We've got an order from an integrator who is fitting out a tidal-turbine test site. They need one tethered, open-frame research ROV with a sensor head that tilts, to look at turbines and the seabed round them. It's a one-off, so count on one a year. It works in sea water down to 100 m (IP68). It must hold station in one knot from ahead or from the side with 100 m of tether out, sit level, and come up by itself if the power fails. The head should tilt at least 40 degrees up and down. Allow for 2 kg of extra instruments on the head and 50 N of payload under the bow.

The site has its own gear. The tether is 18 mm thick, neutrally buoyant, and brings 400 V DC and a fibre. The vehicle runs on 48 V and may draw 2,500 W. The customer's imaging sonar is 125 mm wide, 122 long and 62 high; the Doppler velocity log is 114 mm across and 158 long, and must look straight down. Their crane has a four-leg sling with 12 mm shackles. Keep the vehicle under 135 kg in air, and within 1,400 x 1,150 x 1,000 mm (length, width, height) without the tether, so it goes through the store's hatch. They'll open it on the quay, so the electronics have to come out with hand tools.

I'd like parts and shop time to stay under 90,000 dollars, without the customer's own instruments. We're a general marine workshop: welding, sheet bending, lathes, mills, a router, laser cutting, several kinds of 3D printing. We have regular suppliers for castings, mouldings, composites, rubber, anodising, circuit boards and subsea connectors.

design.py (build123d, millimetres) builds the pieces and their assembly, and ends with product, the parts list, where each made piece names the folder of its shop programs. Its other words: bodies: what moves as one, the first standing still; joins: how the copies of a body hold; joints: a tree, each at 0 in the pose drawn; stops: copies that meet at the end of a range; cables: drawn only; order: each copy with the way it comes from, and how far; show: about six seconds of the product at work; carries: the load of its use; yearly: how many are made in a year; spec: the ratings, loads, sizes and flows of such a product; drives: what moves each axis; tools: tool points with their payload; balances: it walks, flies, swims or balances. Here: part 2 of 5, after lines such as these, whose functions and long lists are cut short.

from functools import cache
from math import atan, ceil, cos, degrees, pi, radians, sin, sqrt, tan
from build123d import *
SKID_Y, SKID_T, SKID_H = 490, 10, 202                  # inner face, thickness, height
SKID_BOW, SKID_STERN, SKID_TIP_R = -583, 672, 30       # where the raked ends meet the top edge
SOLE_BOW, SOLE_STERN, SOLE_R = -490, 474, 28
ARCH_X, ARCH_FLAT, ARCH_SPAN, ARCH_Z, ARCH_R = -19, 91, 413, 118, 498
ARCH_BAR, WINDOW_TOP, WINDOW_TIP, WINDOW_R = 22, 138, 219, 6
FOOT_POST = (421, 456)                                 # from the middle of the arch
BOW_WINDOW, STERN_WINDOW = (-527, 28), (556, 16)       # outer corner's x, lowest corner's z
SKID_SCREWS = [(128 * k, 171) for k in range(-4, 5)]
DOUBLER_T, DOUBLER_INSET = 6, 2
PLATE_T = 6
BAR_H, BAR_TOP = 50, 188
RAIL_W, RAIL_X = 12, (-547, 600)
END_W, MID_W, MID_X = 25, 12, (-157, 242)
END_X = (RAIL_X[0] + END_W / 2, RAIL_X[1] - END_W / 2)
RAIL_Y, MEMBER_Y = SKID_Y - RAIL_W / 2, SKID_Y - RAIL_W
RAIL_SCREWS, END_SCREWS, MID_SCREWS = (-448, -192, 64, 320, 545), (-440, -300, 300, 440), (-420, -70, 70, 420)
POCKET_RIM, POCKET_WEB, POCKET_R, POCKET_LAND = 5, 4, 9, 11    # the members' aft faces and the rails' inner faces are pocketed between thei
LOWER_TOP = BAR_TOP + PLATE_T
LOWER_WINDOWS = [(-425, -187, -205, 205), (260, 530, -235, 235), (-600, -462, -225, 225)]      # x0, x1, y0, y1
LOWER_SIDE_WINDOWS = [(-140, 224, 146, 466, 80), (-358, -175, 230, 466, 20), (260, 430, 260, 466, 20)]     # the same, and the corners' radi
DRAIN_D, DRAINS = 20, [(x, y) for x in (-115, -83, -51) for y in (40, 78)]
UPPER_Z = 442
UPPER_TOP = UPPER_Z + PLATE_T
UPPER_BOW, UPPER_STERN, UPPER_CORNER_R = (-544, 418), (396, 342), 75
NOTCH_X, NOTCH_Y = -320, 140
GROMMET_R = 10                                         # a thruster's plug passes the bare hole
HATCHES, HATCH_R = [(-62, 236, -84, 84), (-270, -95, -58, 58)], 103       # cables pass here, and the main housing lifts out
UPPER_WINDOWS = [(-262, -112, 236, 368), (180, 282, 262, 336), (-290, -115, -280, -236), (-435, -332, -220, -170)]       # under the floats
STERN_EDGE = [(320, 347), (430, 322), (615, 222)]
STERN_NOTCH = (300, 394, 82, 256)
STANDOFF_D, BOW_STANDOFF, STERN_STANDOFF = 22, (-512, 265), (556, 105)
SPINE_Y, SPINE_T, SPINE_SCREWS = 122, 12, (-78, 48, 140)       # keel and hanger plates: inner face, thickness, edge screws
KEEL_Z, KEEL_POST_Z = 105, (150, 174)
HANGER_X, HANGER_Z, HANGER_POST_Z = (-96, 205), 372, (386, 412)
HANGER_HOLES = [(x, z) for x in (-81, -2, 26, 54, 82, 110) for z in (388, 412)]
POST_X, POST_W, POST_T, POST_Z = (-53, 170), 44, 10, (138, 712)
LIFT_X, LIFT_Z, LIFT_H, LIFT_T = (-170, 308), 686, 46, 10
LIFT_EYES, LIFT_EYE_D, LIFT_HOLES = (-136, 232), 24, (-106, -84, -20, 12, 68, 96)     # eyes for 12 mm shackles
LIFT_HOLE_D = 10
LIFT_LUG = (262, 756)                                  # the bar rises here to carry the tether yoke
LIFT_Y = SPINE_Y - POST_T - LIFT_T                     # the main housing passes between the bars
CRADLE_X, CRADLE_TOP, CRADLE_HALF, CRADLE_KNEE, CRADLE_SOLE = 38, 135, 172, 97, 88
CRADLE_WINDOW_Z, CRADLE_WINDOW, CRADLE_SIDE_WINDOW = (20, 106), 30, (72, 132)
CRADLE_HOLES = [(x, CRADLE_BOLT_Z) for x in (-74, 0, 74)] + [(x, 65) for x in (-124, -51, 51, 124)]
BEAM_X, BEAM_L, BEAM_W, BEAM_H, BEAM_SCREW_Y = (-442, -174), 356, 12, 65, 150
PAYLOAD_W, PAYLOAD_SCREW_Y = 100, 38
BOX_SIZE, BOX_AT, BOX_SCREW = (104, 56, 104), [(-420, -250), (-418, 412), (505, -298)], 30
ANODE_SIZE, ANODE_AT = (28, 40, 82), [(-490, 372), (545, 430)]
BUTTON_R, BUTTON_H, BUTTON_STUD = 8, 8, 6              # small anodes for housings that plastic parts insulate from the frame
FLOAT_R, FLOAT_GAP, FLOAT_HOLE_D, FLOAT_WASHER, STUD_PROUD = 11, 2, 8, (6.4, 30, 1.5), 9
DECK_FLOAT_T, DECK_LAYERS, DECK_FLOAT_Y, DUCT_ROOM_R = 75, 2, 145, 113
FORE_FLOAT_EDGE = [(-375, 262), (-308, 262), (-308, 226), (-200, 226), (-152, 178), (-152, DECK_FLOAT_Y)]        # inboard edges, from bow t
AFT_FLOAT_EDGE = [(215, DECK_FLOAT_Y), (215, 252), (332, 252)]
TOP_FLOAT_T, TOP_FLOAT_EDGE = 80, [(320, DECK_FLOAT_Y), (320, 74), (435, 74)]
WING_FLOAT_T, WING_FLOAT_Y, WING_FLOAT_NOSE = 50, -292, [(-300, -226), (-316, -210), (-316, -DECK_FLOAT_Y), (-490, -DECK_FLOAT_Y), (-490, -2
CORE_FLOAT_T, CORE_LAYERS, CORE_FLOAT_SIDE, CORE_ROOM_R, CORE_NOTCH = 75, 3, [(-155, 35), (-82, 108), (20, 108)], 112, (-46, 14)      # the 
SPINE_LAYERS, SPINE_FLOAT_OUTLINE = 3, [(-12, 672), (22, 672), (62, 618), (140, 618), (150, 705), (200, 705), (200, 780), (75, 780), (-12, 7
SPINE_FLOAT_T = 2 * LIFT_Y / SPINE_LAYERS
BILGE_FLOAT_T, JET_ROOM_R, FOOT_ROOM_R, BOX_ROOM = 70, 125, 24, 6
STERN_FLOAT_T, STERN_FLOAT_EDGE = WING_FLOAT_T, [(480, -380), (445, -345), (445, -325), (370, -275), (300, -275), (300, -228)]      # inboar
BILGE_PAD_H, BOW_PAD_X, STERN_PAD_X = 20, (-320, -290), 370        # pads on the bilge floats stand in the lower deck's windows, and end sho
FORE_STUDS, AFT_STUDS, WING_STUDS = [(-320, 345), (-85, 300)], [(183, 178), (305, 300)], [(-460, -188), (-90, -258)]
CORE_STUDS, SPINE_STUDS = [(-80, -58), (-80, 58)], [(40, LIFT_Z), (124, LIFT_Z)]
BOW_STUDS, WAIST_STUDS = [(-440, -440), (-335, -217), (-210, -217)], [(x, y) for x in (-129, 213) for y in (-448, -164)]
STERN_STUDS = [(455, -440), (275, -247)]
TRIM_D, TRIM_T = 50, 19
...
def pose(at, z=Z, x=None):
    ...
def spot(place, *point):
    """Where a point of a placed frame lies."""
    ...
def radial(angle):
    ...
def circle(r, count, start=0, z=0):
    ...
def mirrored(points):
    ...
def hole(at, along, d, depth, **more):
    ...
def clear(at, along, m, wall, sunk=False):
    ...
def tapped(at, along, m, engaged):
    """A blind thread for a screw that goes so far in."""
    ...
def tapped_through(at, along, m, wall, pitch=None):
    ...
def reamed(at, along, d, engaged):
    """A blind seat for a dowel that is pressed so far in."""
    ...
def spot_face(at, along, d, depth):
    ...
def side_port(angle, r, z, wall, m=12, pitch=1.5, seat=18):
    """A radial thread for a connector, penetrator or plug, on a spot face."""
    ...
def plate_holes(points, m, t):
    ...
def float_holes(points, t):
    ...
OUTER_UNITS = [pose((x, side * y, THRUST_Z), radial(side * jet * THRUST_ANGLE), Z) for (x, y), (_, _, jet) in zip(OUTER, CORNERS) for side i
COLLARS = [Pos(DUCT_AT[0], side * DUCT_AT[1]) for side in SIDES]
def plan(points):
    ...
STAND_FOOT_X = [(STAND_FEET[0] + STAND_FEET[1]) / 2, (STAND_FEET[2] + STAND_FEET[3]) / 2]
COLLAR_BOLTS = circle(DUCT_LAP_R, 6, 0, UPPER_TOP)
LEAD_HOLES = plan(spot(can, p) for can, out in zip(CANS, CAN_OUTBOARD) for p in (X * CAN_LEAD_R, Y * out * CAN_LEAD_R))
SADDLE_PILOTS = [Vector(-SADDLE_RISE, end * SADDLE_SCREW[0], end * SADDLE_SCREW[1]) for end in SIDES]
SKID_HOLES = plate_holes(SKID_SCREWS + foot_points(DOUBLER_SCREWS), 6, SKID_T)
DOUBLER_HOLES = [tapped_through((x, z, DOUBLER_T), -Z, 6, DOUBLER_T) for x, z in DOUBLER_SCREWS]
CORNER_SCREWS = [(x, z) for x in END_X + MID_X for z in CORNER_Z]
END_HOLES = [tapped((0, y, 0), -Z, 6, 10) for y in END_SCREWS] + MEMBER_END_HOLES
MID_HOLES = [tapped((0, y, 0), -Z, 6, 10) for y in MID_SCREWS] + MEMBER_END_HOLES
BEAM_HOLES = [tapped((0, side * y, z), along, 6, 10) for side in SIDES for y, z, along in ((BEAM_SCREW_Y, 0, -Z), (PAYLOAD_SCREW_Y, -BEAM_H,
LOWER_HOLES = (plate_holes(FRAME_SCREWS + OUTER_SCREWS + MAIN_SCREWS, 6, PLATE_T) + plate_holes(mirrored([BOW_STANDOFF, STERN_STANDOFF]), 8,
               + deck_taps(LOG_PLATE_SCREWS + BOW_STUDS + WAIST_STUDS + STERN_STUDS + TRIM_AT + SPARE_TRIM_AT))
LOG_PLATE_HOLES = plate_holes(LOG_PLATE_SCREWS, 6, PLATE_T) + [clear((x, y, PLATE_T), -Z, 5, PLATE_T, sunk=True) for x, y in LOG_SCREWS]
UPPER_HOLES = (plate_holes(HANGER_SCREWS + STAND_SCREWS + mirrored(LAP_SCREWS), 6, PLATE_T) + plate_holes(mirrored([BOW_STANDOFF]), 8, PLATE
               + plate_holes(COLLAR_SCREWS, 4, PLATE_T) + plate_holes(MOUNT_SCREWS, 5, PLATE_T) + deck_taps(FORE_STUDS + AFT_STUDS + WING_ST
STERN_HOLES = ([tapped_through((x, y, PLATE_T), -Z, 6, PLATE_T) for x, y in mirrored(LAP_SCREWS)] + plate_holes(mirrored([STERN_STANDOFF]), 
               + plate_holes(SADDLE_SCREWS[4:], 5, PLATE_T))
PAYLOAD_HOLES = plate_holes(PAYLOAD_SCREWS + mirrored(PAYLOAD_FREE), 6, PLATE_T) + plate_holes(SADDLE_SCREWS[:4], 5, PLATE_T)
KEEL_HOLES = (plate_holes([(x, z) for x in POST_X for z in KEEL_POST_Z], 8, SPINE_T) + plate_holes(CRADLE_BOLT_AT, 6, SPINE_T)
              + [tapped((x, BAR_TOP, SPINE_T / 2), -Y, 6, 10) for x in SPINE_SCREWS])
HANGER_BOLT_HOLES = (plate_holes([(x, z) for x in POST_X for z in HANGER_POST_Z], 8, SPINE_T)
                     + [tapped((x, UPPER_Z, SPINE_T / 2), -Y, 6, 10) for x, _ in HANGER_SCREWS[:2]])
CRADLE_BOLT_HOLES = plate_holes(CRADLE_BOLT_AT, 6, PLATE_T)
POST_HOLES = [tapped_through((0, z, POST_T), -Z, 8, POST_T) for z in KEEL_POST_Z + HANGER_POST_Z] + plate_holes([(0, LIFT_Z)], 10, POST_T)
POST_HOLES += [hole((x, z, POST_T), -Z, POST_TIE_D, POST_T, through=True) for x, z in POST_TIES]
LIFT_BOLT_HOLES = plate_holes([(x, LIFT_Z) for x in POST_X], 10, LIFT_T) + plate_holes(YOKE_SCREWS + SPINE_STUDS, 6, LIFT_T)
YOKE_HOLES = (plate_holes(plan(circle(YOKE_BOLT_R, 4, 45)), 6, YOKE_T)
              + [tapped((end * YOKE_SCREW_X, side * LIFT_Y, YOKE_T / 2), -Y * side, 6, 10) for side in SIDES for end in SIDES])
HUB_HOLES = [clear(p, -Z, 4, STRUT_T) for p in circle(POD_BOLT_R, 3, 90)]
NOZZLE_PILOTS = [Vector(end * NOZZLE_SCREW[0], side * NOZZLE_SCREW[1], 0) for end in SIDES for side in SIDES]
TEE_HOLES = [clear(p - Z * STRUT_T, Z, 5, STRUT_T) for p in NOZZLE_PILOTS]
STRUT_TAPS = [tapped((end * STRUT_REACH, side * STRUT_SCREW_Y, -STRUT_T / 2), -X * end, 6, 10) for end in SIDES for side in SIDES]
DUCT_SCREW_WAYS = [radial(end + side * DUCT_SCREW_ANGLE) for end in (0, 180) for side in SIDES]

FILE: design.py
DUCT_STRUT_R = DUCT_SEAT_R - 0.2
DUCT_STRUT_TAPS = [tapped(out * DUCT_STRUT_R - Z * STRUT_T / 2, -out, 5, 12) for out in DUCT_SCREW_WAYS]
DUCT_ANODE_HOLE = [tapped((DUCT_ANODE_X, 0, -STRUT_T), Z, 5, BUTTON_STUD)]
DUCT_SCREW_HOLES = [clear(out * DUCT_R + Z * (DUCT_THRUST_Z + STRUT_T / 2), -out, 5, DUCT_R - DUCT_BORE_R, sunk=True) for out in DUCT_SCREW_WAYS]
DUCT_HOLES = DUCT_SCREW_HOLES + [hole((DUCT_R, 0, DUCT_THRUST_Z - POD_PORT_Z), -X, DUCT_PLUG_D, DUCT_R - DUCT_BORE_R, through=True)]
COLLAR_HOLES = [tapped(p, Z, 4, 10) for p in COLLAR_BOLTS]
POD_BLEED = side_port(0, POD_R, BLEED_Z, POD_R - STATOR_R, 4, COARSE[4], 8)
HOUSING_HOLES = [tapped(p, Z, 3, 8) for p in circle(POD_BOLT_R, 3, 30, POD_JOINT)] + [tapped(p, -Z, 4, 10) for p in circle(POD_BOLT_R, 3, 90, -STRUT_T)] + POD_BLEED
POD_PORT = side_port(0, POD_R, POD_PORT_Z, POD_R - OIL_R, seat=28)
POD_FILL = side_port(180, POD_R, POD_PORT_Z, POD_R - OIL_R, 6, COARSE[6], 13)
LEAD_WAYS = [radial(side * LEAD_WAY_ANGLE) for side in SIDES]
CARRIER_HOLES = ([clear(p, Z, 3, POD_JOINT - POD_FRONT) for p in circle(POD_BOLT_R, 3, 30, POD_FRONT)]
                 + [hole(out * LEAD_WAY_R + Z * CARRIER_END, -Z, LEAD_WAY_D, CARRIER_END - POD_JOINT, through=True) for out in LEAD_WAYS] + POD_PORT + POD_FILL)
NOSE_HOLES = ([spot_face(p, Z, 9, NOSE_SEAT - POD_NOSE) for p in circle(POD_BOLT_R, 3, 30, POD_NOSE)]
              + [clear(p, Z, 3, POD_FRONT - NOSE_SEAT) for p in circle(POD_BOLT_R, 3, 30, NOSE_SEAT)])
SHAFT_HOLES = [hole((0, SHANK_D / 2, PIN_Z), -Y, PIN_D, SHANK_D, through=True, ream=PIN_D)]
DISC_SUNK = [clear((0, side * STRUT_SCREW_Y, PLATE_T), -Z, 6, PLATE_T, sunk=True) for side in SIDES]
DISC_HOLES = DISC_SUNK + [tapped_through(p, -Z, 5, PLATE_T) for p in circle(DISC_BOLT_R, 4, 45, PLATE_T)]

CAN_BOLTS = [clear(p, -Z, 5, CAN_FLANGE_Z - CAN_BASE_T) for p in circle(CAN_BOLT_R, 4, 20, CAN_FLANGE_Z)]
MOUNT_HOLES = [clear(p, -Z, 5, CAN_BASE_T) for p in circle(DISC_BOLT_R, 4, 45, CAN_BASE_T)]
CAN_NOTCHES = [hole(h["at"], Z, 12, CAN_FLANGE_Z - CAN_BASE_T, through=True, angle=180) for h in MOUNT_HOLES]      # the can opens without dropping its thruster
CAN_FRONT, CAN_SIDE, CAN_VENT = (side_port(angle, CAN_R, CAN_GLAND_Z, CAN_R - CAN_BORE_R) for angle in (0, 90, 180))
CAN_SUPPLY = side_port(270, CAN_R, CAN_GLAND_Z, CAN_R - CAN_BORE_R, 16, seat=23)
CAN_PORTS = CAN_FRONT + CAN_SIDE + CAN_VENT + CAN_SUPPLY
CAN_BASE_HOLES = (MOUNT_HOLES + [tapped_through(p, -Z, 5, CAN_BASE_T) for p in circle(CAN_BOLT_R, 4, 20, CAN_BASE_T)]
                  + [tapped((0, side * UNIT_SCREW_Y, CAN_PLUG_Z), -Z, 3, 5) for side in SIDES])
MAIN_HOLES = [tapped(p, -Z * end, 4, 9) for end in SIDES for p in circle(MAIN_BOLT_R, 6, 0, end * MAIN_L / 2)]
CAP_BOLTS = [clear(p, -Z, 4, CAP_T - 5) for p in circle(MAIN_BOLT_R, 6, 0, CAP_T - 5)]
JACK_HOLES = [tapped_through(p, -Z, 5, CAP_T) for p in circle(MAIN_BOLT_R, 3, 30, CAP_T)]      # three M5 x 40 screws bear on the tube's end here and jack the cap out
CAP_HOLES = [spot_face(p, -Z, 8, 5) for p in circle(MAIN_BOLT_R, 6, 0, CAP_T)] + CAP_BOLTS + JACK_HOLES
PORT_AT = {name: radial(angle) * r for ports, r in ((PORTS, POWER_RING_R), (DATA_PORTS, DATA_RING_R)) for name, angle in ports.items()}
PORT_HOLES = {name: tapped_through(p + Z * CAP_T, -Z, 16 if name in BIG_PORTS else 12, CAP_T, 1.5) for name, p in PORT_AT.items()}
SPACER_AT = circle(SPACER_R, 4, 45)
TOP_CAP_HOLES = CAP_HOLES + list(PORT_HOLES.values()) + [tapped(p, Z, 4, SPACER_STUD) for p in SPACER_AT + [X * x for x in RACK_SCREW_X]]
BOTTOM_CAP_HOLES = CAP_HOLES + [tapped(p, -Z, 6, 10) for p in circle(FOOT_BOLT_R, 4, 45, CAP_T)]
RACK_HOLES = ([h for x in RACK_SCREW_X for h in (spot_face((x, 0, -RACK_L), Z, 8, RACK_L - RACK_FOOT), clear((x, 0, 0), -Z, 4, RACK_FOOT))]
              + [tapped_through((x, RACK_T / 2, UNIT_Z + end * UNIT_SCREW_Y), -Y, 3, RACK_T) for x in UNIT_X for end in SIDES])
LOG_HOLES = [tapped(p, -Z, 5, 10) for p in circle(LOG_BOLT_R, 4, 45)]
BOX_HOLES = [tapped((end * BOX_SCREW, 0, 0), -Z, 6, 10) for end in SIDES]
ANODE_HOLES = [tapped((0, 0, 0), -Z, 6, 10)]
SUPPLY_HOLE = [tapped_through((SUPPLY_X, 0, 0), Z, 16, TETHER_FLOOR, 1.5)]
CONVERTER_SCREWS = mirrored([(CONVERTER_X + end * CONVERTER_SCREW[0], CONVERTER_SCREW[1]) for end in SIDES])
EARTH_HOLES = [tapped(EARTH_AT[0], -Z, 4, 6), tapped_through(EARTH_AT[1], -Z, 4, RIB_Z[1] - RIB_Z[0]), tapped(EARTH_AT[2], Z, 4, 6)]
HEAD_CAP_HOLES = (SUPPLY_HOLE + [tapped(p, Z, 6, 13) for p in circle(YOKE_BOLT_R, 4, 45)] + [tapped(p, -Z, 5, 10) for p in circle(TETHER_ROD_R, 4, 45, TETHER_Z[0])]
                  + [tapped((x, y, TETHER_FLOOR), -Z, 3, 5) for x, y in CONVERTER_SCREWS] + EARTH_HOLES[:1])
GRIP_HOLE, DATA_HOLE, TETHER_VENT = ([tapped_through((x, y, TETHER_Z[2]), -Z, m, TETHER_Z[2] - TAIL_FLOOR, 1.5)] for x, y, m in ((0, 0, GRIP_M), (DATA_X, 0, 12), (0, VENT_Y, 12)))
ROD_HOLES = [clear(p, -Z, 5, TETHER_Z[2] - TETHER_Z[1]) for p in circle(TETHER_ROD_R, 4, 45, TETHER_Z[2])]
TAIL_CAP_HOLES = GRIP_HOLE + DATA_HOLE + TETHER_VENT + ROD_HOLES + EARTH_HOLES[2:]
BOTTLE_HOLES = [tapped(p, -Z * end, 3, 8) for end in SIDES for p in circle(BOTTLE_BOLT_R, 3, 0, end * BOTTLE_L / 2)]
BOTTLE_BOLTS = [clear(p, -Z, 3, BOTTLE_CAP_T) for p in circle(BOTTLE_BOLT_R, 3, 0, BOTTLE_CAP_T)]
BOTTLE_PORT = [tapped_through((0, 0, BOTTLE_CAP_T), -Z, 12, BOTTLE_CAP_T + BOTTLE_PLUG, 1.5)]
BOTTLE_ANODE_HOLE = [tapped((BOTTLE_ANODE_X, 0, BOTTLE_CAP_T), -Z, 5, BUTTON_STUD)]
BOTTLE_CAP_HOLES = BOTTLE_BOLTS + BOTTLE_PORT
SENSOR_CAP_HOLES = BOTTLE_CAP_HOLES + BOTTLE_ANODE_HOLE + [tapped((0, side * SENSOR_SCREW_Y, -BOTTLE_PLUG), Z, 3, 5) for side in SIDES]

STAND_HOLES = ([tapped((x, UPPER_TOP - TILT_AT[2], STAND_T / 2), Y, 6, 10) for x in STAND_FOOT_X]
               + [tapped((end * STAND_BOLT_X, 0, STAND_T / 2), -Y, 5, 10) for end in SIDES]
               + [reamed((0, -TILT_R, STAND_T / 2), -Y, SEAT_PIN[0], SEAT_PIN[1] - SEAT_PIN_PROUD)])
CAN_SOCKET, BLOCK_SOCKET = ([spot_face((0, side * TILT_R, SEAT_Z), -Y * side, SEAT_PIN[0] + 0.05, SEAT_PIN_PROUD + 0.5)] for side in SIDES)
STAND_CAP_HOLES = [clear((end * STAND_BOLT_X, STAND_EAR, STAND_T / 2), -Y, 5, STAND_EAR - STAND_GAP) for end in SIDES]
TILT_NOSE_BOLTS = [clear(p, Z, 4, TILT_Z[1] - TILT_Z[0]) for p in circle(TILT_BOLT_R, 4, 45, TILT_Z[0])]
TILT_NOSE_HOLES = (TILT_NOSE_BOLTS + [tapped(p, -Z, 4, 10) for p in circle(GEAR_BOLT_R, 4, 45, TILT_Z[2])]
                   + [reamed((STOP_X, 0, TILT_Z[0]), Z, STOP_PIN[0], STOP_PIN_Z + STOP_PIN[1] - TILT_Z[0])])
TILT_WEEP = [spot_face((0, -WEEP_MOUTH[0], TILT_Z[2]), -Z, *WEEP_MOUTH[1:]),
             hole((0, -WEEP_R, TILT_Z[2]), -Z, WEEP_D, TILT_Z[2] - sum(TILT_NOSE_RECESSES[0][1:]), through=True)]
GEAR_HOLES = [clear(p, -Z, 4, GEAR_FLANGE[1]) for p in circle(GEAR_BOLT_R, 4, 45, TILT_Z[2] + GEAR_FLANGE[1])]
TILT_PORT = side_port(0, TILT_R, TILT_GLAND_Z, TILT_R - TILT_BORE_R)
TILT_VENT = [tapped_through((end * 10, 0, COVER_T), -Z, 5, COVER_T + COVER_PLUG) for end in SIDES]      # in and out, to purge and leak-test the can
COVER_BOLTS = [clear(p, -Z, 4, COVER_T) for p in circle(COVER_BOLT_R, 3, 60, COVER_T)]
TILT_CAN_HOLES = (TILT_PORT + CAN_SOCKET + [tapped(p, Z, 4, 11) for p in circle(TILT_BOLT_R, 4, 45, TILT_Z[1])]
                  + [tapped(p, -Z, 4, 8) for p in circle(COVER_BOLT_R, 3, 60, TILT_Z[3])])
FLANGE_HOLES = [tapped_through(p, Z, 5, FLANGE_T) for p in circle(FLANGE_BOLT_R, 4, 45)]
RING_HOLES = [clear(p, -Z, 3, RING_OUT[-1][1]) for p in circle(EYE_BOLT_R, 4, 45, RING_OUT[-1][1])]

CAMERA_HOLES = ([tapped((CAMERA_X[0], side * EYE_Y + p.X, EYE_Z + p.Y), X, 3, 6) for side in SIDES for p in circle(EYE_BOLT_R, 4, 45)]
                + [tapped((CAMERA_X[1], y, z), -X, 4, 8) for y, z in LID_SCREWS]
                + [tapped((x, side * CAMERA_Y, z), -Y * side, 5, 6) for side in SIDES for x, z in CHEEK_SCREWS]
                + [reamed((x, side * CAMERA_Y, z), -Y * side, CHEEK_PIN[0], CHEEK_PIN[1] - PLATE_T) for side in SIDES for x, z in CHEEK_PINS]
                + [tapped((x, y, CAMERA_Z[1]), -Z, 5, 7) for x, y in mirrored([BRIDGE_SCREW])]
                + [tapped((x, y, CAMERA_Z[0]), Z, 5, 7) for x, y in mirrored(INSTRUMENT_SCREWS)])
LID_BOLTS = [clear((y, z, LID_T), -Z, 4, LID_T) for y, z in LID_SCREWS]
LID_PORT, LID_VENT_HOLE = ([tapped_through((y, z, LID_T), -Z, 12, LID_T, 1.5)] for y, z in ((0, EYE_Z), LID_VENT))
LID_HOLES = LID_BOLTS + LID_PORT + LID_VENT_HOLE + [tapped((side * EYE_Y + end * SENSOR_SCREW_Y, EYE_Z, 0), Z, 3, 5) for side in SIDES for end in SIDES]
SONAR_HOLES = [tapped((x, y, SONAR_TOP), -Z, 4, 8) for x, y in mirrored(SONAR_SCREWS)]


def rail_holes(side):
    return ([tapped((x, 0, 0), -Z, 6, 10) for x in RAIL_SCREWS] + [tapped_through((x, side * RAIL_W / 2, z - BAR_TOP), -Y * side, 6, RAIL_W) for x, z in SKID_SCREWS]
            + [clear((x, side * RAIL_W / 2, z - BAR_TOP), -Y * side, 6, RAIL_W, sunk=True) for x, z in CORNER_SCREWS])


def cheek_holes(side):
    """The flange's screws are sunk in the inner face, so that the camera's lid slides out past them."""
    inner = PLATE_T if side > 0 else 0
    return (plate_holes(CHEEK_SCREWS, 5, PLATE_T) + [clear(p, -Z * side, 5, PLATE_T, sunk=True) for p in circle(FLANGE_BOLT_R, 4, 45, inner)]
            + [hole((x, y, PLATE_T), -Z, d, PLATE_T, through=True, ream=d) for (x, y), d in [((0, 0), 2 * PILOT_R), (CHEEK_PINS[0], CHEEK_PIN[0])]])


def standoff_holes(length):
    return [tapped((0, 0, z), along, 8, 14) for z, along in ((0, Z), (length, -Z))]


# ---------------------------------------------------------------- modelling helpers
def outline(points):
    """A face from its corners; a third number makes the side that ends there an arc of that radius, positive if it turns left."""
    with BuildSketch() as sketch:
        with BuildLine():
            for a, b in zip(points, points[1:] + points[:1]):
                if len(b) > 2:
                    RadiusArc(a[:2], b[:2], -b[2])
                else:
                    Line(a[:2], b)
        make_face()
    face = sketch.sketch.face()
    return face if face.normal_at().Z > 0 else -face


def rounded(points, r):
    with BuildSketch() as sketch:
        add(outline(points))
        fillet(sketch.vertices(), r)
    return sketch.sketch


def window(x0, x1, y0, y1, r=20):
    return Pos((x0 + x1) / 2, (y0 + y1) / 2) * rounded([(sx * (x1 - x0) / 2, sy * (y1 - y0) / 2) for sx, sy in ((-1, -1), (1, -1), (1, 1), (-1, 1))], r)


def corner(sketch, *points):
    return [sketch.vertices().sort_by_distance((x, y, 0))[0] for x, y in points]


def half_section(outside, inside=None):
    """Half the section of a round piece about z, from its outer and inner profile."""
    inside = list(inside or [(0, outside[0][1]), (0, outside[-1][1])])
    if inside[0][1] > outside[0][1]:
        inside.insert(0, (0, outside[0][1]))
    if inside[-1][1] < outside[-1][1]:
        inside.append((0, outside[-1][1]))
    return Plane.XZ * outline(list(outside) + inside[::-1])


def groove(root, z, width):
    """Cuts a ring groove in the part that is being built."""
    revolve(half_section([(root + 5, z), (root + 5, z + width)], [(root, z), (root, z + width)]), Axis.Z, mode=Mode.SUBTRACT)


def drill(holes):
    """Cuts these holes in the part that is being built; threads are drawn at their major diameter."""
    tools = []
    for h in holes:
        r, mouth, deep = h["d"] / 2, h.get("tap", h["d"]) / 2, h["depth"]
        if h.get("through"):
            sink = h.get("countersink", 0) / 2
            side = ([(sink + 1, -1), (r, sink - r)] if sink else [(mouth, -0.01 if h["along"][2] else -1)]) + [(mouth, deep + (0.01 if h["along"][2] else 1))]
        elif "tap" in h:
            side = [(mouth, -1), (mouth, h["tap_depth"]), (r, h["tap_depth"]), (r, deep)]
        else:
            side = [(r, -1), (r, deep)]
        point = 0.6 * r if {"tap", "ream"} & set(h) and not h.get("through") else 0
        section = Plane.XZ * outline([(0, side[0][1]), *side, (0, side[-1][1] + point)])
        tools.append(pose(h["at"], h["along"]) * Solid.revolve(section, 360, Axis.Z))
    if tools:
        add(tools, mode=Mode.SUBTRACT)


def turned(outside, inside=None, grooves=(), holes=(), recesses=()):
    """Grooves lie on the outside, recesses in the bore."""
    with BuildPart() as part:
        revolve(half_section(outside, inside), Axis.Z)
        for g in grooves:
            groove(*g)
        for root, z, width in recesses:
            revolve(half_section([(root, z), (root, z + width)]), Axis.Z, mode=Mode.SUBTRACT)
        drill(holes)
    return part.part


def plate(flat, thickness, holes=()):
    with BuildPart() as part:
        extrude(flat, thickness, dir=Z)
        drill(holes)
    return part.part


def tube(bore, outside, length):
    return turned([(outside / 2, 0), (outside / 2, length)], [(bore / 2, 0), (bore / 2, length)])


# ---------------------------------------------------------------- frame pieces
def arch_z(reach, lift=0):
    """The height of the arch, or of a line so far above it, at this distance from its middle."""
    return ARCH_Z - ARCH_R + sqrt((ARCH_R + lift) ** 2 - (reach - ARCH_FLAT) ** 2)


def skid_flat():
    with BuildSketch() as flat:
        add(outline([(SKID_BOW, SKID_H), (SOLE_BOW, 0), (ARCH_X - ARCH_SPAN, 0), (ARCH_X - ARCH_FLAT, ARCH_Z, -ARCH_R), (ARCH_X + ARCH_FLAT, ARCH_Z),
                     (ARCH_X + ARCH_SPAN, 0, -ARCH_R), (SOLE_STERN, 0), (SKID_STERN, SKID_H)]))
        fillet(corner(flat, (SKID_BOW, SKID_H), (SKID_STERN, SKID_H)), SKID_TIP_R)
        fillet(corner(flat, (SOLE_BOW, 0), (SOLE_STERN, 0), (ARCH_X - ARCH_SPAN, 0), (ARCH_X + ARCH_SPAN, 0)), SOLE_R)
        for end, (tip, low) in zip(SIDES, (BOW_WINDOW, STERN_WINDOW)):
            near, inner, outer = (ARCH_X + end * x for x in (WINDOW_TIP, *FOOT_POST))
            add(rounded([(inner, WINDOW_TOP), (near, WINDOW_TOP), (near, arch_z(WINDOW_TIP, ARCH_BAR)),
                         (inner, arch_z(FOOT_POST[0], ARCH_BAR), -end * (ARCH_R + ARCH_BAR))], WINDOW_R - 1), mode=Mode.SUBTRACT)
            add(rounded([(outer, low - 8), (tip, WINDOW_TOP), (outer, WINDOW_TOP)], WINDOW_R), mode=Mode.SUBTRACT)
    return flat.sketch


def make_skid():
    return plate(skid_flat(), SKID_T, SKID_HOLES)


def doubler_flat():
    """Backs the foot's post and the root of the arch; x runs from the middle of the arch."""
    inner, outer, tip, low, high = FOOT_POST[0] + DOUBLER_INSET, FOOT_POST[1] + DOUBLER_INSET, 300, DOUBLER_INSET, ARCH_BAR - DOUBLER_INSET
    return rounded([(outer, low), (outer, WINDOW_TOP - 12), (inner, WINDOW_TOP - 12), (inner, arch_z(inner, high) + 2), (tip, arch_z(tip, high), ARCH_R + high),
                    (tip, arch_z(tip, low)), (ARCH_SPAN + 1, low, -ARCH_R - low)], 4)


def make_foot_doubler():
    return plate(doubler_flat(), DOUBLER_T, DOUBLER_HOLES)


def pockets(screws, half, height, least=6 * POCKET_LAND):
    """The pockets between a bar's screws: y0, y1, z0, z1."""
    ys = sorted({-half, *screws, half})
    return [(a + POCKET_LAND, b - POCKET_LAND, POCKET_RIM - height, -POCKET_RIM) for a, b in zip(ys, ys[1:]) if b - a > least]


END_POCKETS, MID_POCKETS = (pockets(screws, MEMBER_Y, BAR_H) for screws in (END_SCREWS, MID_SCREWS))
BEAM_POCKETS = pockets([side * y for side in SIDES for y in (PAYLOAD_SCREW_Y, BEAM_SCREW_Y)], BEAM_L / 2, BEAM_H)
RAIL_POCKETS = pockets([*RAIL_SCREWS, *MID_X, *[x for x, _ in SKID_SCREWS]], SKID_SCREWS[-1][0], BAR_H, 5 * POCKET_LAND)


def bar(x, y, height, holes, middle=0, hollows=()):
    """A sawn bar that hangs from z = 0."""
    with BuildPart() as part:
        with Locations((middle, 0)):
            Box(x, y, height, align=HANG)
        for hollow in hollows:
            extrude(Plane.YZ.offset(x / 2) * window(*hollow, POCKET_R), x - POCKET_WEB, dir=-X, mode=Mode.SUBTRACT)
        drill(holes)
    return part.part


def make_port_rail():
    with BuildPart() as part:
        add(bar(RAIL_X[1] - RAIL_X[0], RAIL_W, BAR_H, rail_holes(-1), sum(RAIL_X) / 2))
        for pocket in RAIL_POCKETS:
            extrude(Plane.XZ.offset(-RAIL_W / 2) * window(*pocket, POCKET_R), RAIL_W - POCKET_WEB, dir=-Y, mode=Mode.SUBTRACT)
    return part.part


def make_starboard_rail():
    with BuildPart() as part:
        add(mirror(make_port_rail(), Plane.XZ, mode=Mode.PRIVATE))
    return part.part


def make_end_member():
    return bar(END_W, 2 * MEMBER_Y, BAR_H, END_HOLES, hollows=END_POCKETS)


def make_middle_member():
    return bar(MID_W, 2 * MEMBER_Y, BAR_H, MID_HOLES, hollows=MID_POCKETS)


def make_payload_beam():
    return bar(BEAM_W, BEAM_L, BEAM_H, BEAM_HOLES, hollows=BEAM_POCKETS)


def post_slots():
    with Locations(mirrored([(x, SPINE_Y - POST_T / 2 - 0.5) for x in POST_X])):
        RectangleRounded(POST_W + 3, POST_T + 2, 1, mode=Mode.SUBTRACT)


def lower_deck_flat():
    with BuildSketch() as flat:
        add(window(*RAIL_X, -SKID_Y, SKID_Y, 3))
        for opening in LOWER_WINDOWS + LOWER_SIDE_WINDOWS + [(x0, x1, -y1, -y0, r) for x0, x1, y0, y1, r in LOWER_SIDE_WINDOWS]:
            add(window(*opening), mode=Mode.SUBTRACT)
        with Locations(mirrored(DRAINS)):
            Circle(DRAIN_D / 2, mode=Mode.SUBTRACT)
        post_slots()
    return flat.sketch


def make_lower_deck():
    return plate(lower_deck_flat(), PLATE_T, LOWER_HOLES)


def upper_deck_flat():
    with BuildSketch() as flat:
        add(outline(mirrored([UPPER_BOW, UPPER_STERN])[:2] + [UPPER_STERN, UPPER_BOW]))
        fillet(corner(flat, *mirrored([UPPER_BOW])), UPPER_CORNER_R)
        add(window(UPPER_BOW[0] - 50, NOTCH_X, -NOTCH_Y, NOTCH_Y, 30), mode=Mode.SUBTRACT)
        fillet(corner(flat, *mirrored([(UPPER_BOW[0], NOTCH_Y), UPPER_STERN])), 8)
        add([window(*hatch, 40) for hatch in HATCHES] + [window(*opening) for opening in UPPER_WINDOWS], mode=Mode.SUBTRACT)
        with Locations((MAIN_X, 0)):
            Circle(HATCH_R, mode=Mode.SUBTRACT)
        with Locations(mirrored([DUCT_AT])):
            Circle(DUCT_OPENING_R, mode=Mode.SUBTRACT)
        with Locations(LEAD_HOLES):
            Circle(GROMMET_R, mode=Mode.SUBTRACT)
        post_slots()
    return flat.sketch


def make_upper_deck():
    return plate(upper_deck_flat(), PLATE_T, UPPER_HOLES)


def stern_deck_flat():
    with BuildSketch() as flat:
        add(rounded([(x, -y) for x, y in STERN_EDGE] + STERN_EDGE[::-1], 8))
        x0, x1, y0, y1 = STERN_NOTCH
        add([window(x0, x1, y0, y1, 12), window(x0, x1, -y1, -y0, 12)], mode=Mode.SUBTRACT)
    return flat.sketch


def make_stern_deck():
    return plate(stern_deck_flat(), PLATE_T, STERN_HOLES)


def standoff_profile(length):
    r = STANDOFF_D / 2
    return [(r - 0.5, 0), (r, 0.5), (r, length - 0.5), (r - 0.5, length)]


BOW_STANDOFF_L = UPPER_Z - LOWER_TOP
STERN_STANDOFF_L = BOW_STANDOFF_L - PLATE_T


def make_bow_standoff():
    return turned(standoff_profile(BOW_STANDOFF_L), holes=standoff_holes(BOW_STANDOFF_L))


def make_stern_standoff():
    return turned(standoff_profile(STERN_STANDOFF_L), holes=standoff_holes(STERN_STANDOFF_L))


def keel_flat():
    return window(MID_X[0] + MID_W / 2 + 0.5, MID_X[1] - MID_W / 2 - 0.5, KEEL_Z, BAR_TOP, 3)


def make_keel_plate():
    return plate(keel_flat(), SPINE_T, KEEL_HOLES)


def hanger_flat():
    with BuildSketch() as flat:
        add(window(*HANGER_X, HANGER_Z, UPPER_Z, 3))
        with Locations(HANGER_HOLES):
            Circle(6, mode=Mode.SUBTRACT)
    return flat.sketch


def make_hanger_plate():
    return plate(hanger_flat(), SPINE_T, HANGER_BOLT_HOLES)


def cradle_flat():
    low, high = CRADLE_WINDOW_Z
    with BuildSketch() as flat:
        side = [(CRADLE_SOLE, 0), (CRADLE_HALF, CRADLE_KNEE), (CRADLE_HALF, CRADLE_TOP)]
        add(outline([(CRADLE_X + x, z) for x, z in side] + [(CRADLE_X - x, z) for x, z in side[::-1]]))
        fillet(corner(flat, *[(CRADLE_X + end * CRADLE_SOLE, 0) for end in SIDES]), 35)
        fillet(corner(flat, *[(CRADLE_X + end * x, z) for end in SIDES for x, z in side[1:]]), 4)
        add(window(CRADLE_X - CRADLE_WINDOW, CRADLE_X + CRADLE_WINDOW, low, high, WINDOW_R), mode=Mode.SUBTRACT)
        for end in SIDES:
            inner, outer = (CRADLE_X + end * x for x in CRADLE_SIDE_WINDOW)
            add(rounded([(inner, low - 8), (outer + end * 8, high), (inner, high)], WINDOW_R), mode=Mode.SUBTRACT)
        with Locations([(CRADLE_X + x, z) for x, z in CRADLE_HOLES]):
            Circle(3, mode=Mode.SUBTRACT)
    return flat.sketch


def make_cradle_plate():
    return plate(cradle_flat(), PLATE_T, CRADLE_BOLT_HOLES)


def post_flat():
    half = POST_W / 2
    return outline([(-half, POST_Z[0]), (half, POST_Z[0]), (half, POST_Z[1] - half), (0, POST_Z[1], half), (-half, POST_Z[1] - half, half)])


def make_lift_post():
    return plate(post_flat(), POST_T, POST_HOLES)


def lift_bar_flat():
    low, high = LIFT_Z - LIFT_H / 2, LIFT_Z + LIFT_H / 2
    with BuildSketch() as flat:
        nose, tail = [(LIFT_X[0], high), (LIFT_X[0], low)], [(LIFT_X[1], low), (LIFT_X[1] - 10, LIFT_LUG[1]), LIFT_LUG, (LIFT_LUG[0] - 20, high)]
        add(outline(nose + tail))
        fillet(corner(flat, *nose), 20)
        fillet(corner(flat, *tail), 12)
        for xs, d in ((LIFT_EYES, LIFT_EYE_D), (LIFT_HOLES, LIFT_HOLE_D)):
            with Locations([(x, LIFT_Z) for x in xs]):
                Circle(d / 2, mode=Mode.SUBTRACT)
    return flat.sketch


def make_lift_bar():
    return plate(lift_bar_flat(), LIFT_T, LIFT_BOLT_HOLES)


def yoke_flat():
    with BuildSketch() as flat:
        Rectangle(2 * YOKE_SCREW_X + 24, 2 * LIFT_Y)
        Circle(TETHER_CAP_R)
        Circle(YOKE_HOLE_R - 1, mode=Mode.SUBTRACT)
    return flat.sketch


def make_tether_yoke():
    return plate(yoke_flat(), YOKE_T, YOKE_HOLES)


def log_plate_flat():
    x, y = LOG_PLATE
    return window(MAIN_X - x, MAIN_X + x, -y, y, 8)


def make_log_plate():
    return plate(log_plate_flat(), PLATE_T, LOG_PLATE_HOLES)


def payload_flat():
    return window(BEAM_X[0] - 12, BEAM_X[1] + 12, -PAYLOAD_W / 2, PAYLOAD_W / 2, 8)


def make_payload_plate():
    return plate(payload_flat(), PLATE_T, PAYLOAD_HOLES)


# ---------------------------------------------------------------- float pieces
def deck_edge(x):
    """The point at this x that lies a float's gap inside the upper deck's starboard edge."""
    (x0, y0), (x1, y1) = UPPER_BOW, UPPER_STERN
    return x, y0 + (y1 - y0) * (x - x0) / (x1 - x0) - FLOAT_GAP


def duct_float_flat(edge, end):
    """A float ahead of the starboard duct (end -1) or astern of it (+1), from its inboard edge out to the deck's."""
    inboard, tip = edge[::end], DUCT_AT[0] + end * DUCT_ROOM_R / 2
    with BuildSketch() as flat:
        add(outline([(tip, DECK_FLOAT_Y), *inboard, deck_edge(inboard[-1][0]), deck_edge(tip)]))
        with Locations(DUCT_AT):
            Circle(DUCT_ROOM_R, mode=Mode.SUBTRACT)
        fillet(flat.vertices(), FLOAT_R)
    return flat.sketch


FORE_FLOAT_HOLES, AFT_FLOAT_HOLES, TOP_FLOAT_HOLES = float_holes(FORE_STUDS, DECK_FLOAT_T), float_holes(AFT_STUDS, DECK_FLOAT_T), float_holes(AFT_STUDS, TOP_FLOAT_T)
WING_FLOAT_HOLES, CORE_FLOAT_HOLES, SPINE_FLOAT_HOLES = float_holes(WING_STUDS, WING_FLOAT_T), float_holes(CORE_STUDS, CORE_FLOAT_T), float_holes(SPINE_STUDS, SPINE_FLOAT_T)
BOW_FLOAT_HOLES, WAIST_FLOAT_HOLES = float_holes(BOW_STUDS, BILGE_FLOAT_T), float_holes(WAIST_STUDS, BILGE_FLOAT_T)
STERN_FLOAT_HOLES = float_holes(STERN_STUDS, STERN_FLOAT_T)


def make_fore_float():
    return plate(duct_float_flat(FORE_FLOAT_EDGE, -1), DECK_FLOAT_T, FORE_FLOAT_HOLES)


def make_aft_float():
    return plate(duct_float_flat(AFT_FLOAT_EDGE, 1), DECK_FLOAT_T, AFT_FLOAT_HOLES)


def make_top_float():
    """Lies on the aft float and reaches over the can."""
    return plate(duct_float_flat(TOP_FLOAT_EDGE, 1), TOP_FLOAT_T, TOP_FLOAT_HOLES)


def make_wing_float():
    """Lies on the port deck, under the tilt actuator and the sonar's cable."""
    with BuildSketch() as flat:
        add(outline([(WING_FLOAT_NOSE[-1][0], WING_FLOAT_Y), (DUCT_AT[0], WING_FLOAT_Y), (DUCT_AT[0], -DECK_FLOAT_Y), *[(x, -y) for x, y in FORE_FLOAT_EDGE[:2:-1]], *WING_FLOAT_NOSE]))
        with Locations(COLLARS[0]):
            Circle(DUCT_ROOM_R, mode=Mode.SUBTRACT)
        fillet(flat.vertices(), FLOAT_R)
    return plate(flat.sketch, WING_FLOAT_T, WING_FLOAT_HOLES)


def make_core_float():
    """Fills the room between the inner bow nozzles and the main housing, and leaves that its cooling water."""
    with BuildSketch() as flat:
        add(outline([(x, -y) for x, y in CORE_FLOAT_SIDE] + CORE_FLOAT_SIDE[::-1]))
        with Locations((MAIN_X, 0)):
            Circle(CORE_ROOM_R, mode=Mode.SUBTRACT)
            Rectangle(2 * (MAIN_X - CORE_NOTCH[0]), 2 * CORE_NOTCH[1], mode=Mode.SUBTRACT)
        fillet(flat.vertices(), FLOAT_R)
    return plate(flat.sketch, CORE_FLOAT_T, CORE_FLOAT_HOLES)


def make_spine_float():
    """Stands on edge between the lift bars, above the cables."""
    return plate(rounded(SPINE_FLOAT_OUTLINE, FLOAT_R), SPINE_FLOAT_T, SPINE_FLOAT_HOLES)


def bilge_pad(opening, fore=None, aft=None):
    """What stands in a window of the lower deck on the port side, from and to these x."""
    x0, x1, y0, y1, *radius = opening
    return window(fore or x0 + FLOAT_GAP, aft or x1 - FLOAT_GAP, FLOAT_GAP - y1, -FLOAT_GAP - y0, *radius)


BOW_PADS = [bilge_pad(LOWER_SIDE_WINDOWS[1], fore=BOW_PAD_X[0]), bilge_pad(LOWER_WINDOWS[0], aft=BOW_PAD_X[1])]
WAIST_PADS, STERN_PADS = [bilge_pad(LOWER_SIDE_WINDOWS[0])], [bilge_pad(LOWER_SIDE_WINDOWS[2], aft=STERN_PAD_X)]


def bilge_float(flat, thickness, pads, holes):
    with BuildPart() as part:
        extrude(flat, thickness, dir=Z)
        with BuildSketch(Plane.XY.offset(thickness)):
            add(pads)
            add(flat, mode=Mode.INTERSECT)
        extrude(amount=BILGE_PAD_H)
        drill(holes)
    return part.part


def make_bow_float():
    """Fills the port bow bay up to the payload plate, round the anode and the junction box; a hole leads to the thruster's foot screws."""
    fore, aft, side = END_X[0] + END_W / 2 + FLOAT_GAP, MID_X[0] - MID_W / 2 - FLOAT_GAP, FLOAT_GAP - MEMBER_Y
    anode_x, anode_y = BOX_AT[0][0] - BOX_SIZE[0] / 2, -ANODE_AT[0][1] - ANODE_SIZE[1] / 2 - BOX_ROOM
    box_x, box_y = BOX_AT[0][0] + BOX_SIZE[0] / 2 + BOX_ROOM, [BOX_AT[0][1] + end * (BOX_SIZE[1] / 2 + BOX_ROOM) for end in SIDES]
    bay, beam_y, plate_y = [x - end * (BEAM_W / 2 + BOX_ROOM) for x, end in zip(BEAM_X, SIDES)], -BEAM_L / 2 - BOX_ROOM, -PAYLOAD_W / 2 - BOX_ROOM
    with BuildSketch() as flat:
        add(rounded([(fore, side), (aft, side), (aft, beam_y - 2 * FLOAT_R), (bay[1], beam_y), (bay[1], plate_y), (bay[0], plate_y), (bay[0], box_y[1]),
                     (box_x, box_y[1]), (box_x, box_y[0]), (anode_x, box_y[0]), (anode_x, anode_y), (fore, anode_y)], FLOAT_R))
        with Locations(plan([spot(OUTER_UNITS[0], 0, 0, -STRUT_T / 2)])):
            Circle(FOOT_ROOM_R, mode=Mode.SUBTRACT)
    return bilge_float(flat.sketch, BILGE_FLOAT_T, BOW_PADS, BOW_FLOAT_HOLES)


def make_waist_float():
    """Fills the port middle bay round the vertical thruster's jet."""
    (fore, aft), side, inner = [x - end * (MID_W / 2 + FLOAT_GAP) for x, end in zip(MID_X, SIDES)], FLOAT_GAP - MEMBER_Y, -LOWER_SIDE_WINDOWS[0][2]
    with BuildSketch() as flat:
        add(outline([(fore, side), (aft, side), (aft, inner), (fore, inner)]))
        with Locations((DUCT_AT[0], 0)):
            SlotCenterToCenter(2 * DUCT_AT[1], 2 * JET_ROOM_R, rotation=90, mode=Mode.SUBTRACT)
        rows = flat.vertices().group_by(Axis.Y)
        fillet(rows[0] + rows[-1], FLOAT_R)
    return bilge_float(flat.sketch, BILGE_FLOAT_T, WAIST_PADS, WAIST_FLOAT_HOLES)


def make_stern_float():
    """Fills the outboard corner of the port stern bay."""
    fore, side = MID_X[1] + MID_W / 2 + FLOAT_GAP, FLOAT_GAP - MEMBER_Y
    flat = rounded([(fore, side), (STERN_FLOAT_EDGE[0][0], side), *STERN_FLOAT_EDGE, (fore, STERN_FLOAT_EDGE[-1][1])], FLOAT_R)
    return bilge_float(flat, STERN_FLOAT_T, STERN_PADS, STERN_FLOAT_HOLES)


TRIM_HOLES = plate_holes([(0, 0)], 6, TRIM_T)


def make_trim_weight():
    return turned([(TRIM_D / 2, 0), (TRIM_D / 2, TRIM_T)], holes=TRIM_HOLES)


# ---------------------------------------------------------------- thruster pieces
def strut_flat(ducted=False):
    with BuildSketch() as flat:
        if ducted:
            Rectangle(2 * DUCT_R, DUCT_TEE)
            Circle(DUCT_STRUT_R, mode=Mode.INTERSECT)
            Rectangle(2 * (DUCT_STRUT_R - 21), 2 * DUCT_TEE, mode=Mode.SUBTRACT)
        else:
            Rectangle(2 * STRUT_REACH, STRUT_TEE)
            Circle(NOZZLE_BORE_R + 1, mode=Mode.SUBTRACT)
        Rectangle(2 * NOZZLE_BORE_R + (-10 if ducted else 10), STRUT_W)
        Circle(STRUT_HUB_D / 2)
        fillet([v for v in flat.vertices() if abs(abs(v.Y) - STRUT_W / 2) < 0.01], STRUT_FILLET)
        Circle(SPIGOT_D / 2, mode=Mode.SUBTRACT)
    return flat.sketch

def make_strut():
    with BuildPart() as part:
        extrude(strut_flat(), STRUT_T, dir=-Z)
        drill(HUB_HOLES + TEE_HOLES + STRUT_TAPS)
    return part.part


def make_duct_strut():
    with BuildPart() as part:
        extrude(strut_flat(True), STRUT_T, dir=-Z)
        drill(HUB_HOLES + DUCT_STRUT_TAPS + DUCT_ANODE_HOLE)
    return part.part


def nozzle_section(inset=0):
    """An accelerating foil: bell mouth, parallel throat at the blades, slight diffuser; or a line so far inside it."""
    lead, trail = NOZZLE_Z
    with BuildSketch(Plane.XZ) as section:
        with BuildLine():
            Spline((NOZZLE_BORE_R, 18), (NOZZLE_BORE_R + 3, lead + 12), (NOZZLE_R - 7, lead), (NOZZLE_R, lead + 18), (NOZZLE_R - 3, 50), (NOZZLE_R - 9, trail - 3),
                   tangents=((0, -1), (-0.15, 1)))
            ThreePointArc((NOZZLE_R - 9, trail - 3), (NOZZLE_R - 12, trail), (NOZZLE_BORE_R + 3, trail - 3))
            Polyline((NOZZLE_BORE_R + 3, trail - 3), (NOZZLE_BORE_R, 52), (NOZZLE_BORE_R, 18))
        make_face()
        if inset:
            offset(amount=-inset)
    return section.sketch


@cache
def make_nozzle_foam():
    """Fills the foil and its two pouring holes; the pads round the screws stay solid."""
    with BuildPart() as part:
        revolve(nozzle_section(NOZZLE_SKIN), Axis.Z)
        with Locations((0, 0, NOZZLE_PAD_L)):
            Box(3 * NOZZLE_R, STRUT_TEE + 1 + 2 * NOZZLE_SKIN, NOZZLE_PAD_L + STRUT_T, align=HANG, mode=Mode.SUBTRACT)
        with PolarLocations(NOZZLE_SCREW[0] - 1, 2):
            Cylinder(POUR_D / 2, NOZZLE_PAD_L, align=FOOT)
    return part.part


def make_nozzle():
    """A skin round a core of closed-cell foam, so that it floats and traps neither air nor water."""
    with BuildPart() as part:
        revolve(nozzle_section(), Axis.Z)
        for end in SIDES:
            pad = [(end * x, z) for x, z in ((NOZZLE_BORE_R + 3, 0), (STRUT_REACH - 1, 0), (STRUT_REACH - 1, NOZZLE_PAD_L - 8), (NOZZLE_BORE_R + 3, NOZZLE_PAD_L + 16))]
            extrude(Plane.XZ * outline(pad), STRUT_TEE / 2 - 2, both=True)
        Box(3 * NOZZLE_R, STRUT_TEE + 1, STRUT_T, align=HANG, mode=Mode.SUBTRACT)
        add(make_nozzle_foam(), mode=Mode.SUBTRACT)
        drill([hole(p, Z, FORMING_PILOT, 15) for p in NOZZLE_PILOTS])
    return part.part


def propeller(hand):
    with BuildPart() as blade:
        for r, chord, thick in BLADE_SECTIONS:
            with BuildSketch(Plane.YZ.offset(r)):
                with Locations((0, BLADE_Z)):
                    SlotOverall(chord, thick, rotation=hand * degrees(atan(PROP_PITCH / (2 * pi * r))))
        loft()
        Cylinder(PROP_R, 2 * HUB_Z[1], align=FOOT, mode=Mode.INTERSECT)
    with BuildPart() as part:
        revolve(half_section([(HUB_R[0], HUB_Z[0]), (HUB_R[1], HUB_Z[1])]), Axis.Z)
        with PolarLocations(0, BLADES):
            add(blade.part)
        Cylinder(SHANK_D / 2 + 0.15, 2 * HUB_Z[1], align=FOOT, mode=Mode.SUBTRACT)
        Cylinder(SPIGOT_D / 2 + 1.5, THRUST_SEAT[1], align=FOOT, mode=Mode.SUBTRACT)
        Box(PIN_D + 0.3, PIN_L + 2, PIN_Z + PIN_D / 2 + 1, align=FOOT, mode=Mode.SUBTRACT)      # the pin drives, and takes none of the clamp
    return part.part


def make_right_propeller():
    return propeller(1)


def make_left_propeller():
    return propeller(-1)


def make_motor_housing():
    return turned(HOUSING_OUT, HOUSING_IN, holes=HOUSING_HOLES, recesses=HOUSING_RECESSES)


def make_bearing_carrier():
    return turned(CARRIER_OUT, CARRIER_IN, CARRIER_GROOVES, CARRIER_HOLES)


def make_pod_nose():
    return turned(NOSE_OUT, NOSE_IN, holes=NOSE_HOLES)


def make_propeller_shaft():
    return turned(SHAFT_OUT, grooves=SHAFT_GROOVES, holes=SHAFT_HOLES)


def make_thrust_collar():
    return turned(THRUST_OUT, THRUST_IN)


def make_tail_cone():
    return turned(CONE_OUT, CONE_IN)


# 19 N on the piston hold the oil 0.16 bar above the sea; 5 N are left when its 7 mm of travel, 8 ml, are spent
SPRING = {"wire": 1.1, "outer": 14, "active_coils": 3, "free_length": 18.5, "fitted_length": SPRING_Z[1] - SPRING_Z[0]}


def make_diaphragm_spring():
    return tube(SPRING["outer"] - 2 * SPRING["wire"], SPRING["outer"], SPRING["fitted_length"])


def disc_flat():
    with BuildSketch() as flat:
        Circle(DISC_R)
    return flat.sketch


def make_mount_disc():
    return plate(disc_flat(), PLATE_T, DISC_HOLES)


def make_duct():
    with BuildPart() as part:
        revolve(Rot(0, 0, 90) * half_section(DUCT_OUT, DUCT_IN), Axis.Z)
        drill(DUCT_HOLES)
    return part.part


def make_duct_collar():
    return turned(COLLAR_OUT, COLLAR_IN, holes=COLLAR_HOLES)


# ---------------------------------------------------------------- housing pieces
def make_driver_can():
    return turned(CAN_OUT, CAN_IN, holes=CAN_BOLTS + CAN_NOTCHES + CAN_PORTS, recesses=CAN_RECESSES)


def make_can_base():
    return turned(CAN_BASE_OUT, grooves=CAN_BASE_GROOVES, holes=CAN_BASE_HOLES)


def make_main_tube():
    return turned(MAIN_OUT, MAIN_IN, holes=MAIN_HOLES)


def make_top_cap():
    return turned(CAP_OUT, CAP_IN, CAP_GROOVES, TOP_CAP_HOLES)


def make_bottom_cap():
    return turned(CAP_OUT, CAP_IN, CAP_GROOVES, BOTTOM_CAP_HOLES)


def make_rack_plate():
    return bar(RACK_W, RACK_T, RACK_L, RACK_HOLES)


def make_distribution_board():
    with BuildPart() as part:
        with BuildSketch():
            Circle(BOARD_R)
            Circle(BOARD_HOLE_R, mode=Mode.SUBTRACT)
            with Locations(SPACER_AT):
                Circle(BOARD_SCREW_D / 2, mode=Mode.SUBTRACT)
        extrude(amount=BOARD_T)
    return part.part


def make_tether_head_cap():
    return turned(HEAD_CAP_OUT, HEAD_CAP_IN, HEAD_CAP_GROOVES, HEAD_CAP_HOLES)


def make_tether_tube():
    return turned(TETHER_OUT, TETHER_IN, holes=EARTH_HOLES[1:2])


def make_tether_tail_cap():
    return turned(TAIL_CAP_OUT, grooves=TAIL_CAP_GROOVES, holes=TAIL_CAP_HOLES)


def make_bottle_tube():
    return turned(BOTTLE_OUT, BOTTLE_IN, holes=BOTTLE_HOLES)


def make_bottle_cap():
    return turned(BOTTLE_CAP_OUT, grooves=BOTTLE_CAP_GROOVES, holes=BOTTLE_CAP_HOLES)


def make_sensor_cap():
    return turned(BOTTLE_CAP_OUT, grooves=BOTTLE_CAP_GROOVES, holes=SENSOR_CAP_HOLES)


def band_line(r, drop, half, grow=0):
    """What a band encloses that runs round a cylinder and under a seat at x = -drop."""
    r, drop, half = r + grow, drop + grow, half + grow
    reach = sqrt(drop ** 2 + half ** 2)
    angle = 180 - degrees(atan(half / drop)) - degrees(atan(sqrt(reach ** 2 - r ** 2) / r))
    touch = radial(angle) * r
    return outline([(-drop, -half), (touch.X, -touch.Y), (r, 0, r), (touch.X, touch.Y, r), (-drop, half)])


def banded_saddle(r, rise, height, seat, holes):
    """Carries a cylinder so far above its foot, and has a way for the band under its seat."""
    with BuildPart() as part:
        with Locations((height / 2 - rise, 0)):
            Box(height, SADDLE_W, SADDLE_L)
        fillet(part.edges().filter_by(Axis.X), 3)
        Cylinder(r, SADDLE_L, mode=Mode.SUBTRACT)
        extrude(band_line(r, *seat, 2.5) - band_line(r, *seat), BAND_W / 2 + 1, both=True, mode=Mode.SUBTRACT)
        drill(holes)
    return part.part


def make_bottle_saddle():
    return banded_saddle(BOTTLE_R, SADDLE_RISE, SADDLE_H, BAND_SEAT, [hole(p, X, FORMING_PILOT, 15) for p in SADDLE_PILOTS])


# ---------------------------------------------------------------- head pieces
def stand_flat(stock=0):
    """stock: what the mill takes off the seat and the feet."""
    floor = UPPER_TOP - TILT_AT[2] - stock
    with BuildSketch() as flat:
        add(outline([(STAND_FEET[0], floor), (STAND_FEET[3], floor), (STAND_FEET[3], -62), (STAND_HALF, -26), (STAND_HALF, 0), (-STAND_HALF, 0),
                     (-STAND_HALF, -26), (STAND_FEET[0], -50)]))
        add(window(STAND_FEET[1], STAND_FEET[2], floor - 20, STAND_WINDOW_Z - TILT_AT[2], 10), mode=Mode.SUBTRACT)
        Circle(TILT_R - stock, mode=Mode.SUBTRACT)
    return flat.sketch


def make_tilt_stand():
    return plate(stand_flat(), STAND_T, STAND_HOLES)


def stand_cap_flat(stock=0):
    with BuildSketch() as flat:
        Circle(STAND_CAP_R)
        Rectangle(2 * STAND_HALF, 2 * STAND_EAR)
        Circle(TILT_R - stock, mode=Mode.SUBTRACT)
        split(bisect_by=Plane.XZ.offset(-STAND_GAP), keep=Keep.BOTTOM)
    return flat.sketch


def make_stand_cap():
    return plate(stand_cap_flat(), STAND_T, STAND_CAP_HOLES)


def make_tilt_nose():
    return turned(TILT_NOSE_OUT, TILT_NOSE_IN, TILT_NOSE_GROOVES, TILT_NOSE_HOLES + TILT_WEEP, TILT_NOSE_RECESSES)


def make_tilt_can():
    return turned(TILT_CAN_OUT, TILT_CAN_IN, holes=TILT_CAN_HOLES)


def make_tilt_cover():
    return turned(COVER_OUT, grooves=COVER_GROOVES, holes=COVER_BOLTS + TILT_VENT)


def make_tilt_shaft():
    with BuildPart() as part:
        revolve(half_section(TILT_SHAFT_OUT), Axis.Z)
        groove(*TILT_SHAFT_GROOVES[0])
        add(make_drive_key(), mode=Mode.SUBTRACT)
        drill(FLANGE_HOLES)
    return part.part


def make_pivot_shaft():
    return turned(PIVOT_OUT, holes=FLANGE_HOLES)


def make_pivot_block():
    return turned(BLOCK_OUT, BLOCK_IN, holes=BLOCK_SOCKET)


def cheek_flat(horns=False):
    with BuildSketch() as flat:
        add(rounded([(CAMERA_X[0] + 2, CAMERA_Z[0] + 4), (CAMERA_X[1] - 4, CAMERA_Z[0] + 4), (10, -18), (0, CAMERA_Z[1]), (CAMERA_X[0] + 2, CAMERA_Z[1])], 6))
        if horns:
            Circle(HORN_R)
            apex = X * -STOP_PIN[0] / 2 / sin(radians(STOP_ANGLE))
            add(outline(plan([apex, *[apex + radial(side * STOP_ANGLE) * 2 * HORN_R for side in SIDES]])), mode=Mode.SUBTRACT)
        Circle(CHEEK_R)
    return flat.sketch


def cheek_slot():
    first, second = (Vector(p) for p in CHEEK_PINS)
    with BuildSketch() as slot:
        with Locations(pose(second, Z, first - second)):
            SlotOverall(*CHEEK_SLOT)
    return slot.sketch


def make_cheek():
    return plate(cheek_flat() - cheek_slot(), PLATE_T, cheek_holes(1))


def make_stop_cheek():
    return plate(cheek_flat(True) - cheek_slot(), PLATE_T, cheek_holes(-1))


def camera_outline(inset=0):
    """The housing's outline in y and z, or a line so far inside it."""
    return window(inset - CAMERA_Y, CAMERA_Y - inset, CAMERA_Z[0] + inset, CAMERA_Z[1] - inset, CAMERA_R + CAMERA_WALL - inset if inset else 6)


LID_SEAL_INSET = CAMERA_WALL - LID_GROOVE
DOME_SEAL_R = DOME_R - 0.5

def make_camera_housing():
    front, back = (Plane.YZ.offset(x) for x in CAMERA_X)
    with BuildPart() as part:
        extrude(front * camera_outline(), CAMERA_X[1] - CAMERA_X[0], dir=X)
        extrude(back * camera_outline(CAMERA_WALL), CAMERA_X[1] - CAMERA_X[0] - CAMERA_FLOOR, dir=-X, mode=Mode.SUBTRACT)
        extrude(back * (camera_outline(LID_SEAL_INSET - GROOVE_W / 2) - camera_outline(LID_SEAL_INSET + GROOVE_W / 2)), GROOVE_DEEP, dir=-X, mode=Mode.SUBTRACT)
        with BuildSketch(front):
            with Locations([(side * EYE_Y, EYE_Z) for side in SIDES]):
                Circle(EYE_PORT_R)
        extrude(amount=CAMERA_FLOOR, mode=Mode.SUBTRACT)
        with BuildSketch(front):
            with Locations([(side * EYE_Y, EYE_Z) for side in SIDES]):
                Circle(DOME_SEAL_R + GROOVE_W / 2)
                Circle(DOME_SEAL_R - GROOVE_W / 2, mode=Mode.SUBTRACT)
        extrude(amount=GROOVE_DEEP, mode=Mode.SUBTRACT)
        drill(CAMERA_HOLES)
    return part.part


def lid_flat():
    return window(LID_PLAY - CAMERA_Y, CAMERA_Y - LID_PLAY, *CAMERA_Z, 6)


def make_camera_lid():
    return plate(lid_flat(), LID_T, LID_HOLES)


def make_dome_ring():
    return turned(RING_OUT, RING_IN, holes=RING_HOLES)


BRIDGE_FOOT = 13                                       # under the head of the screw into the camera housing
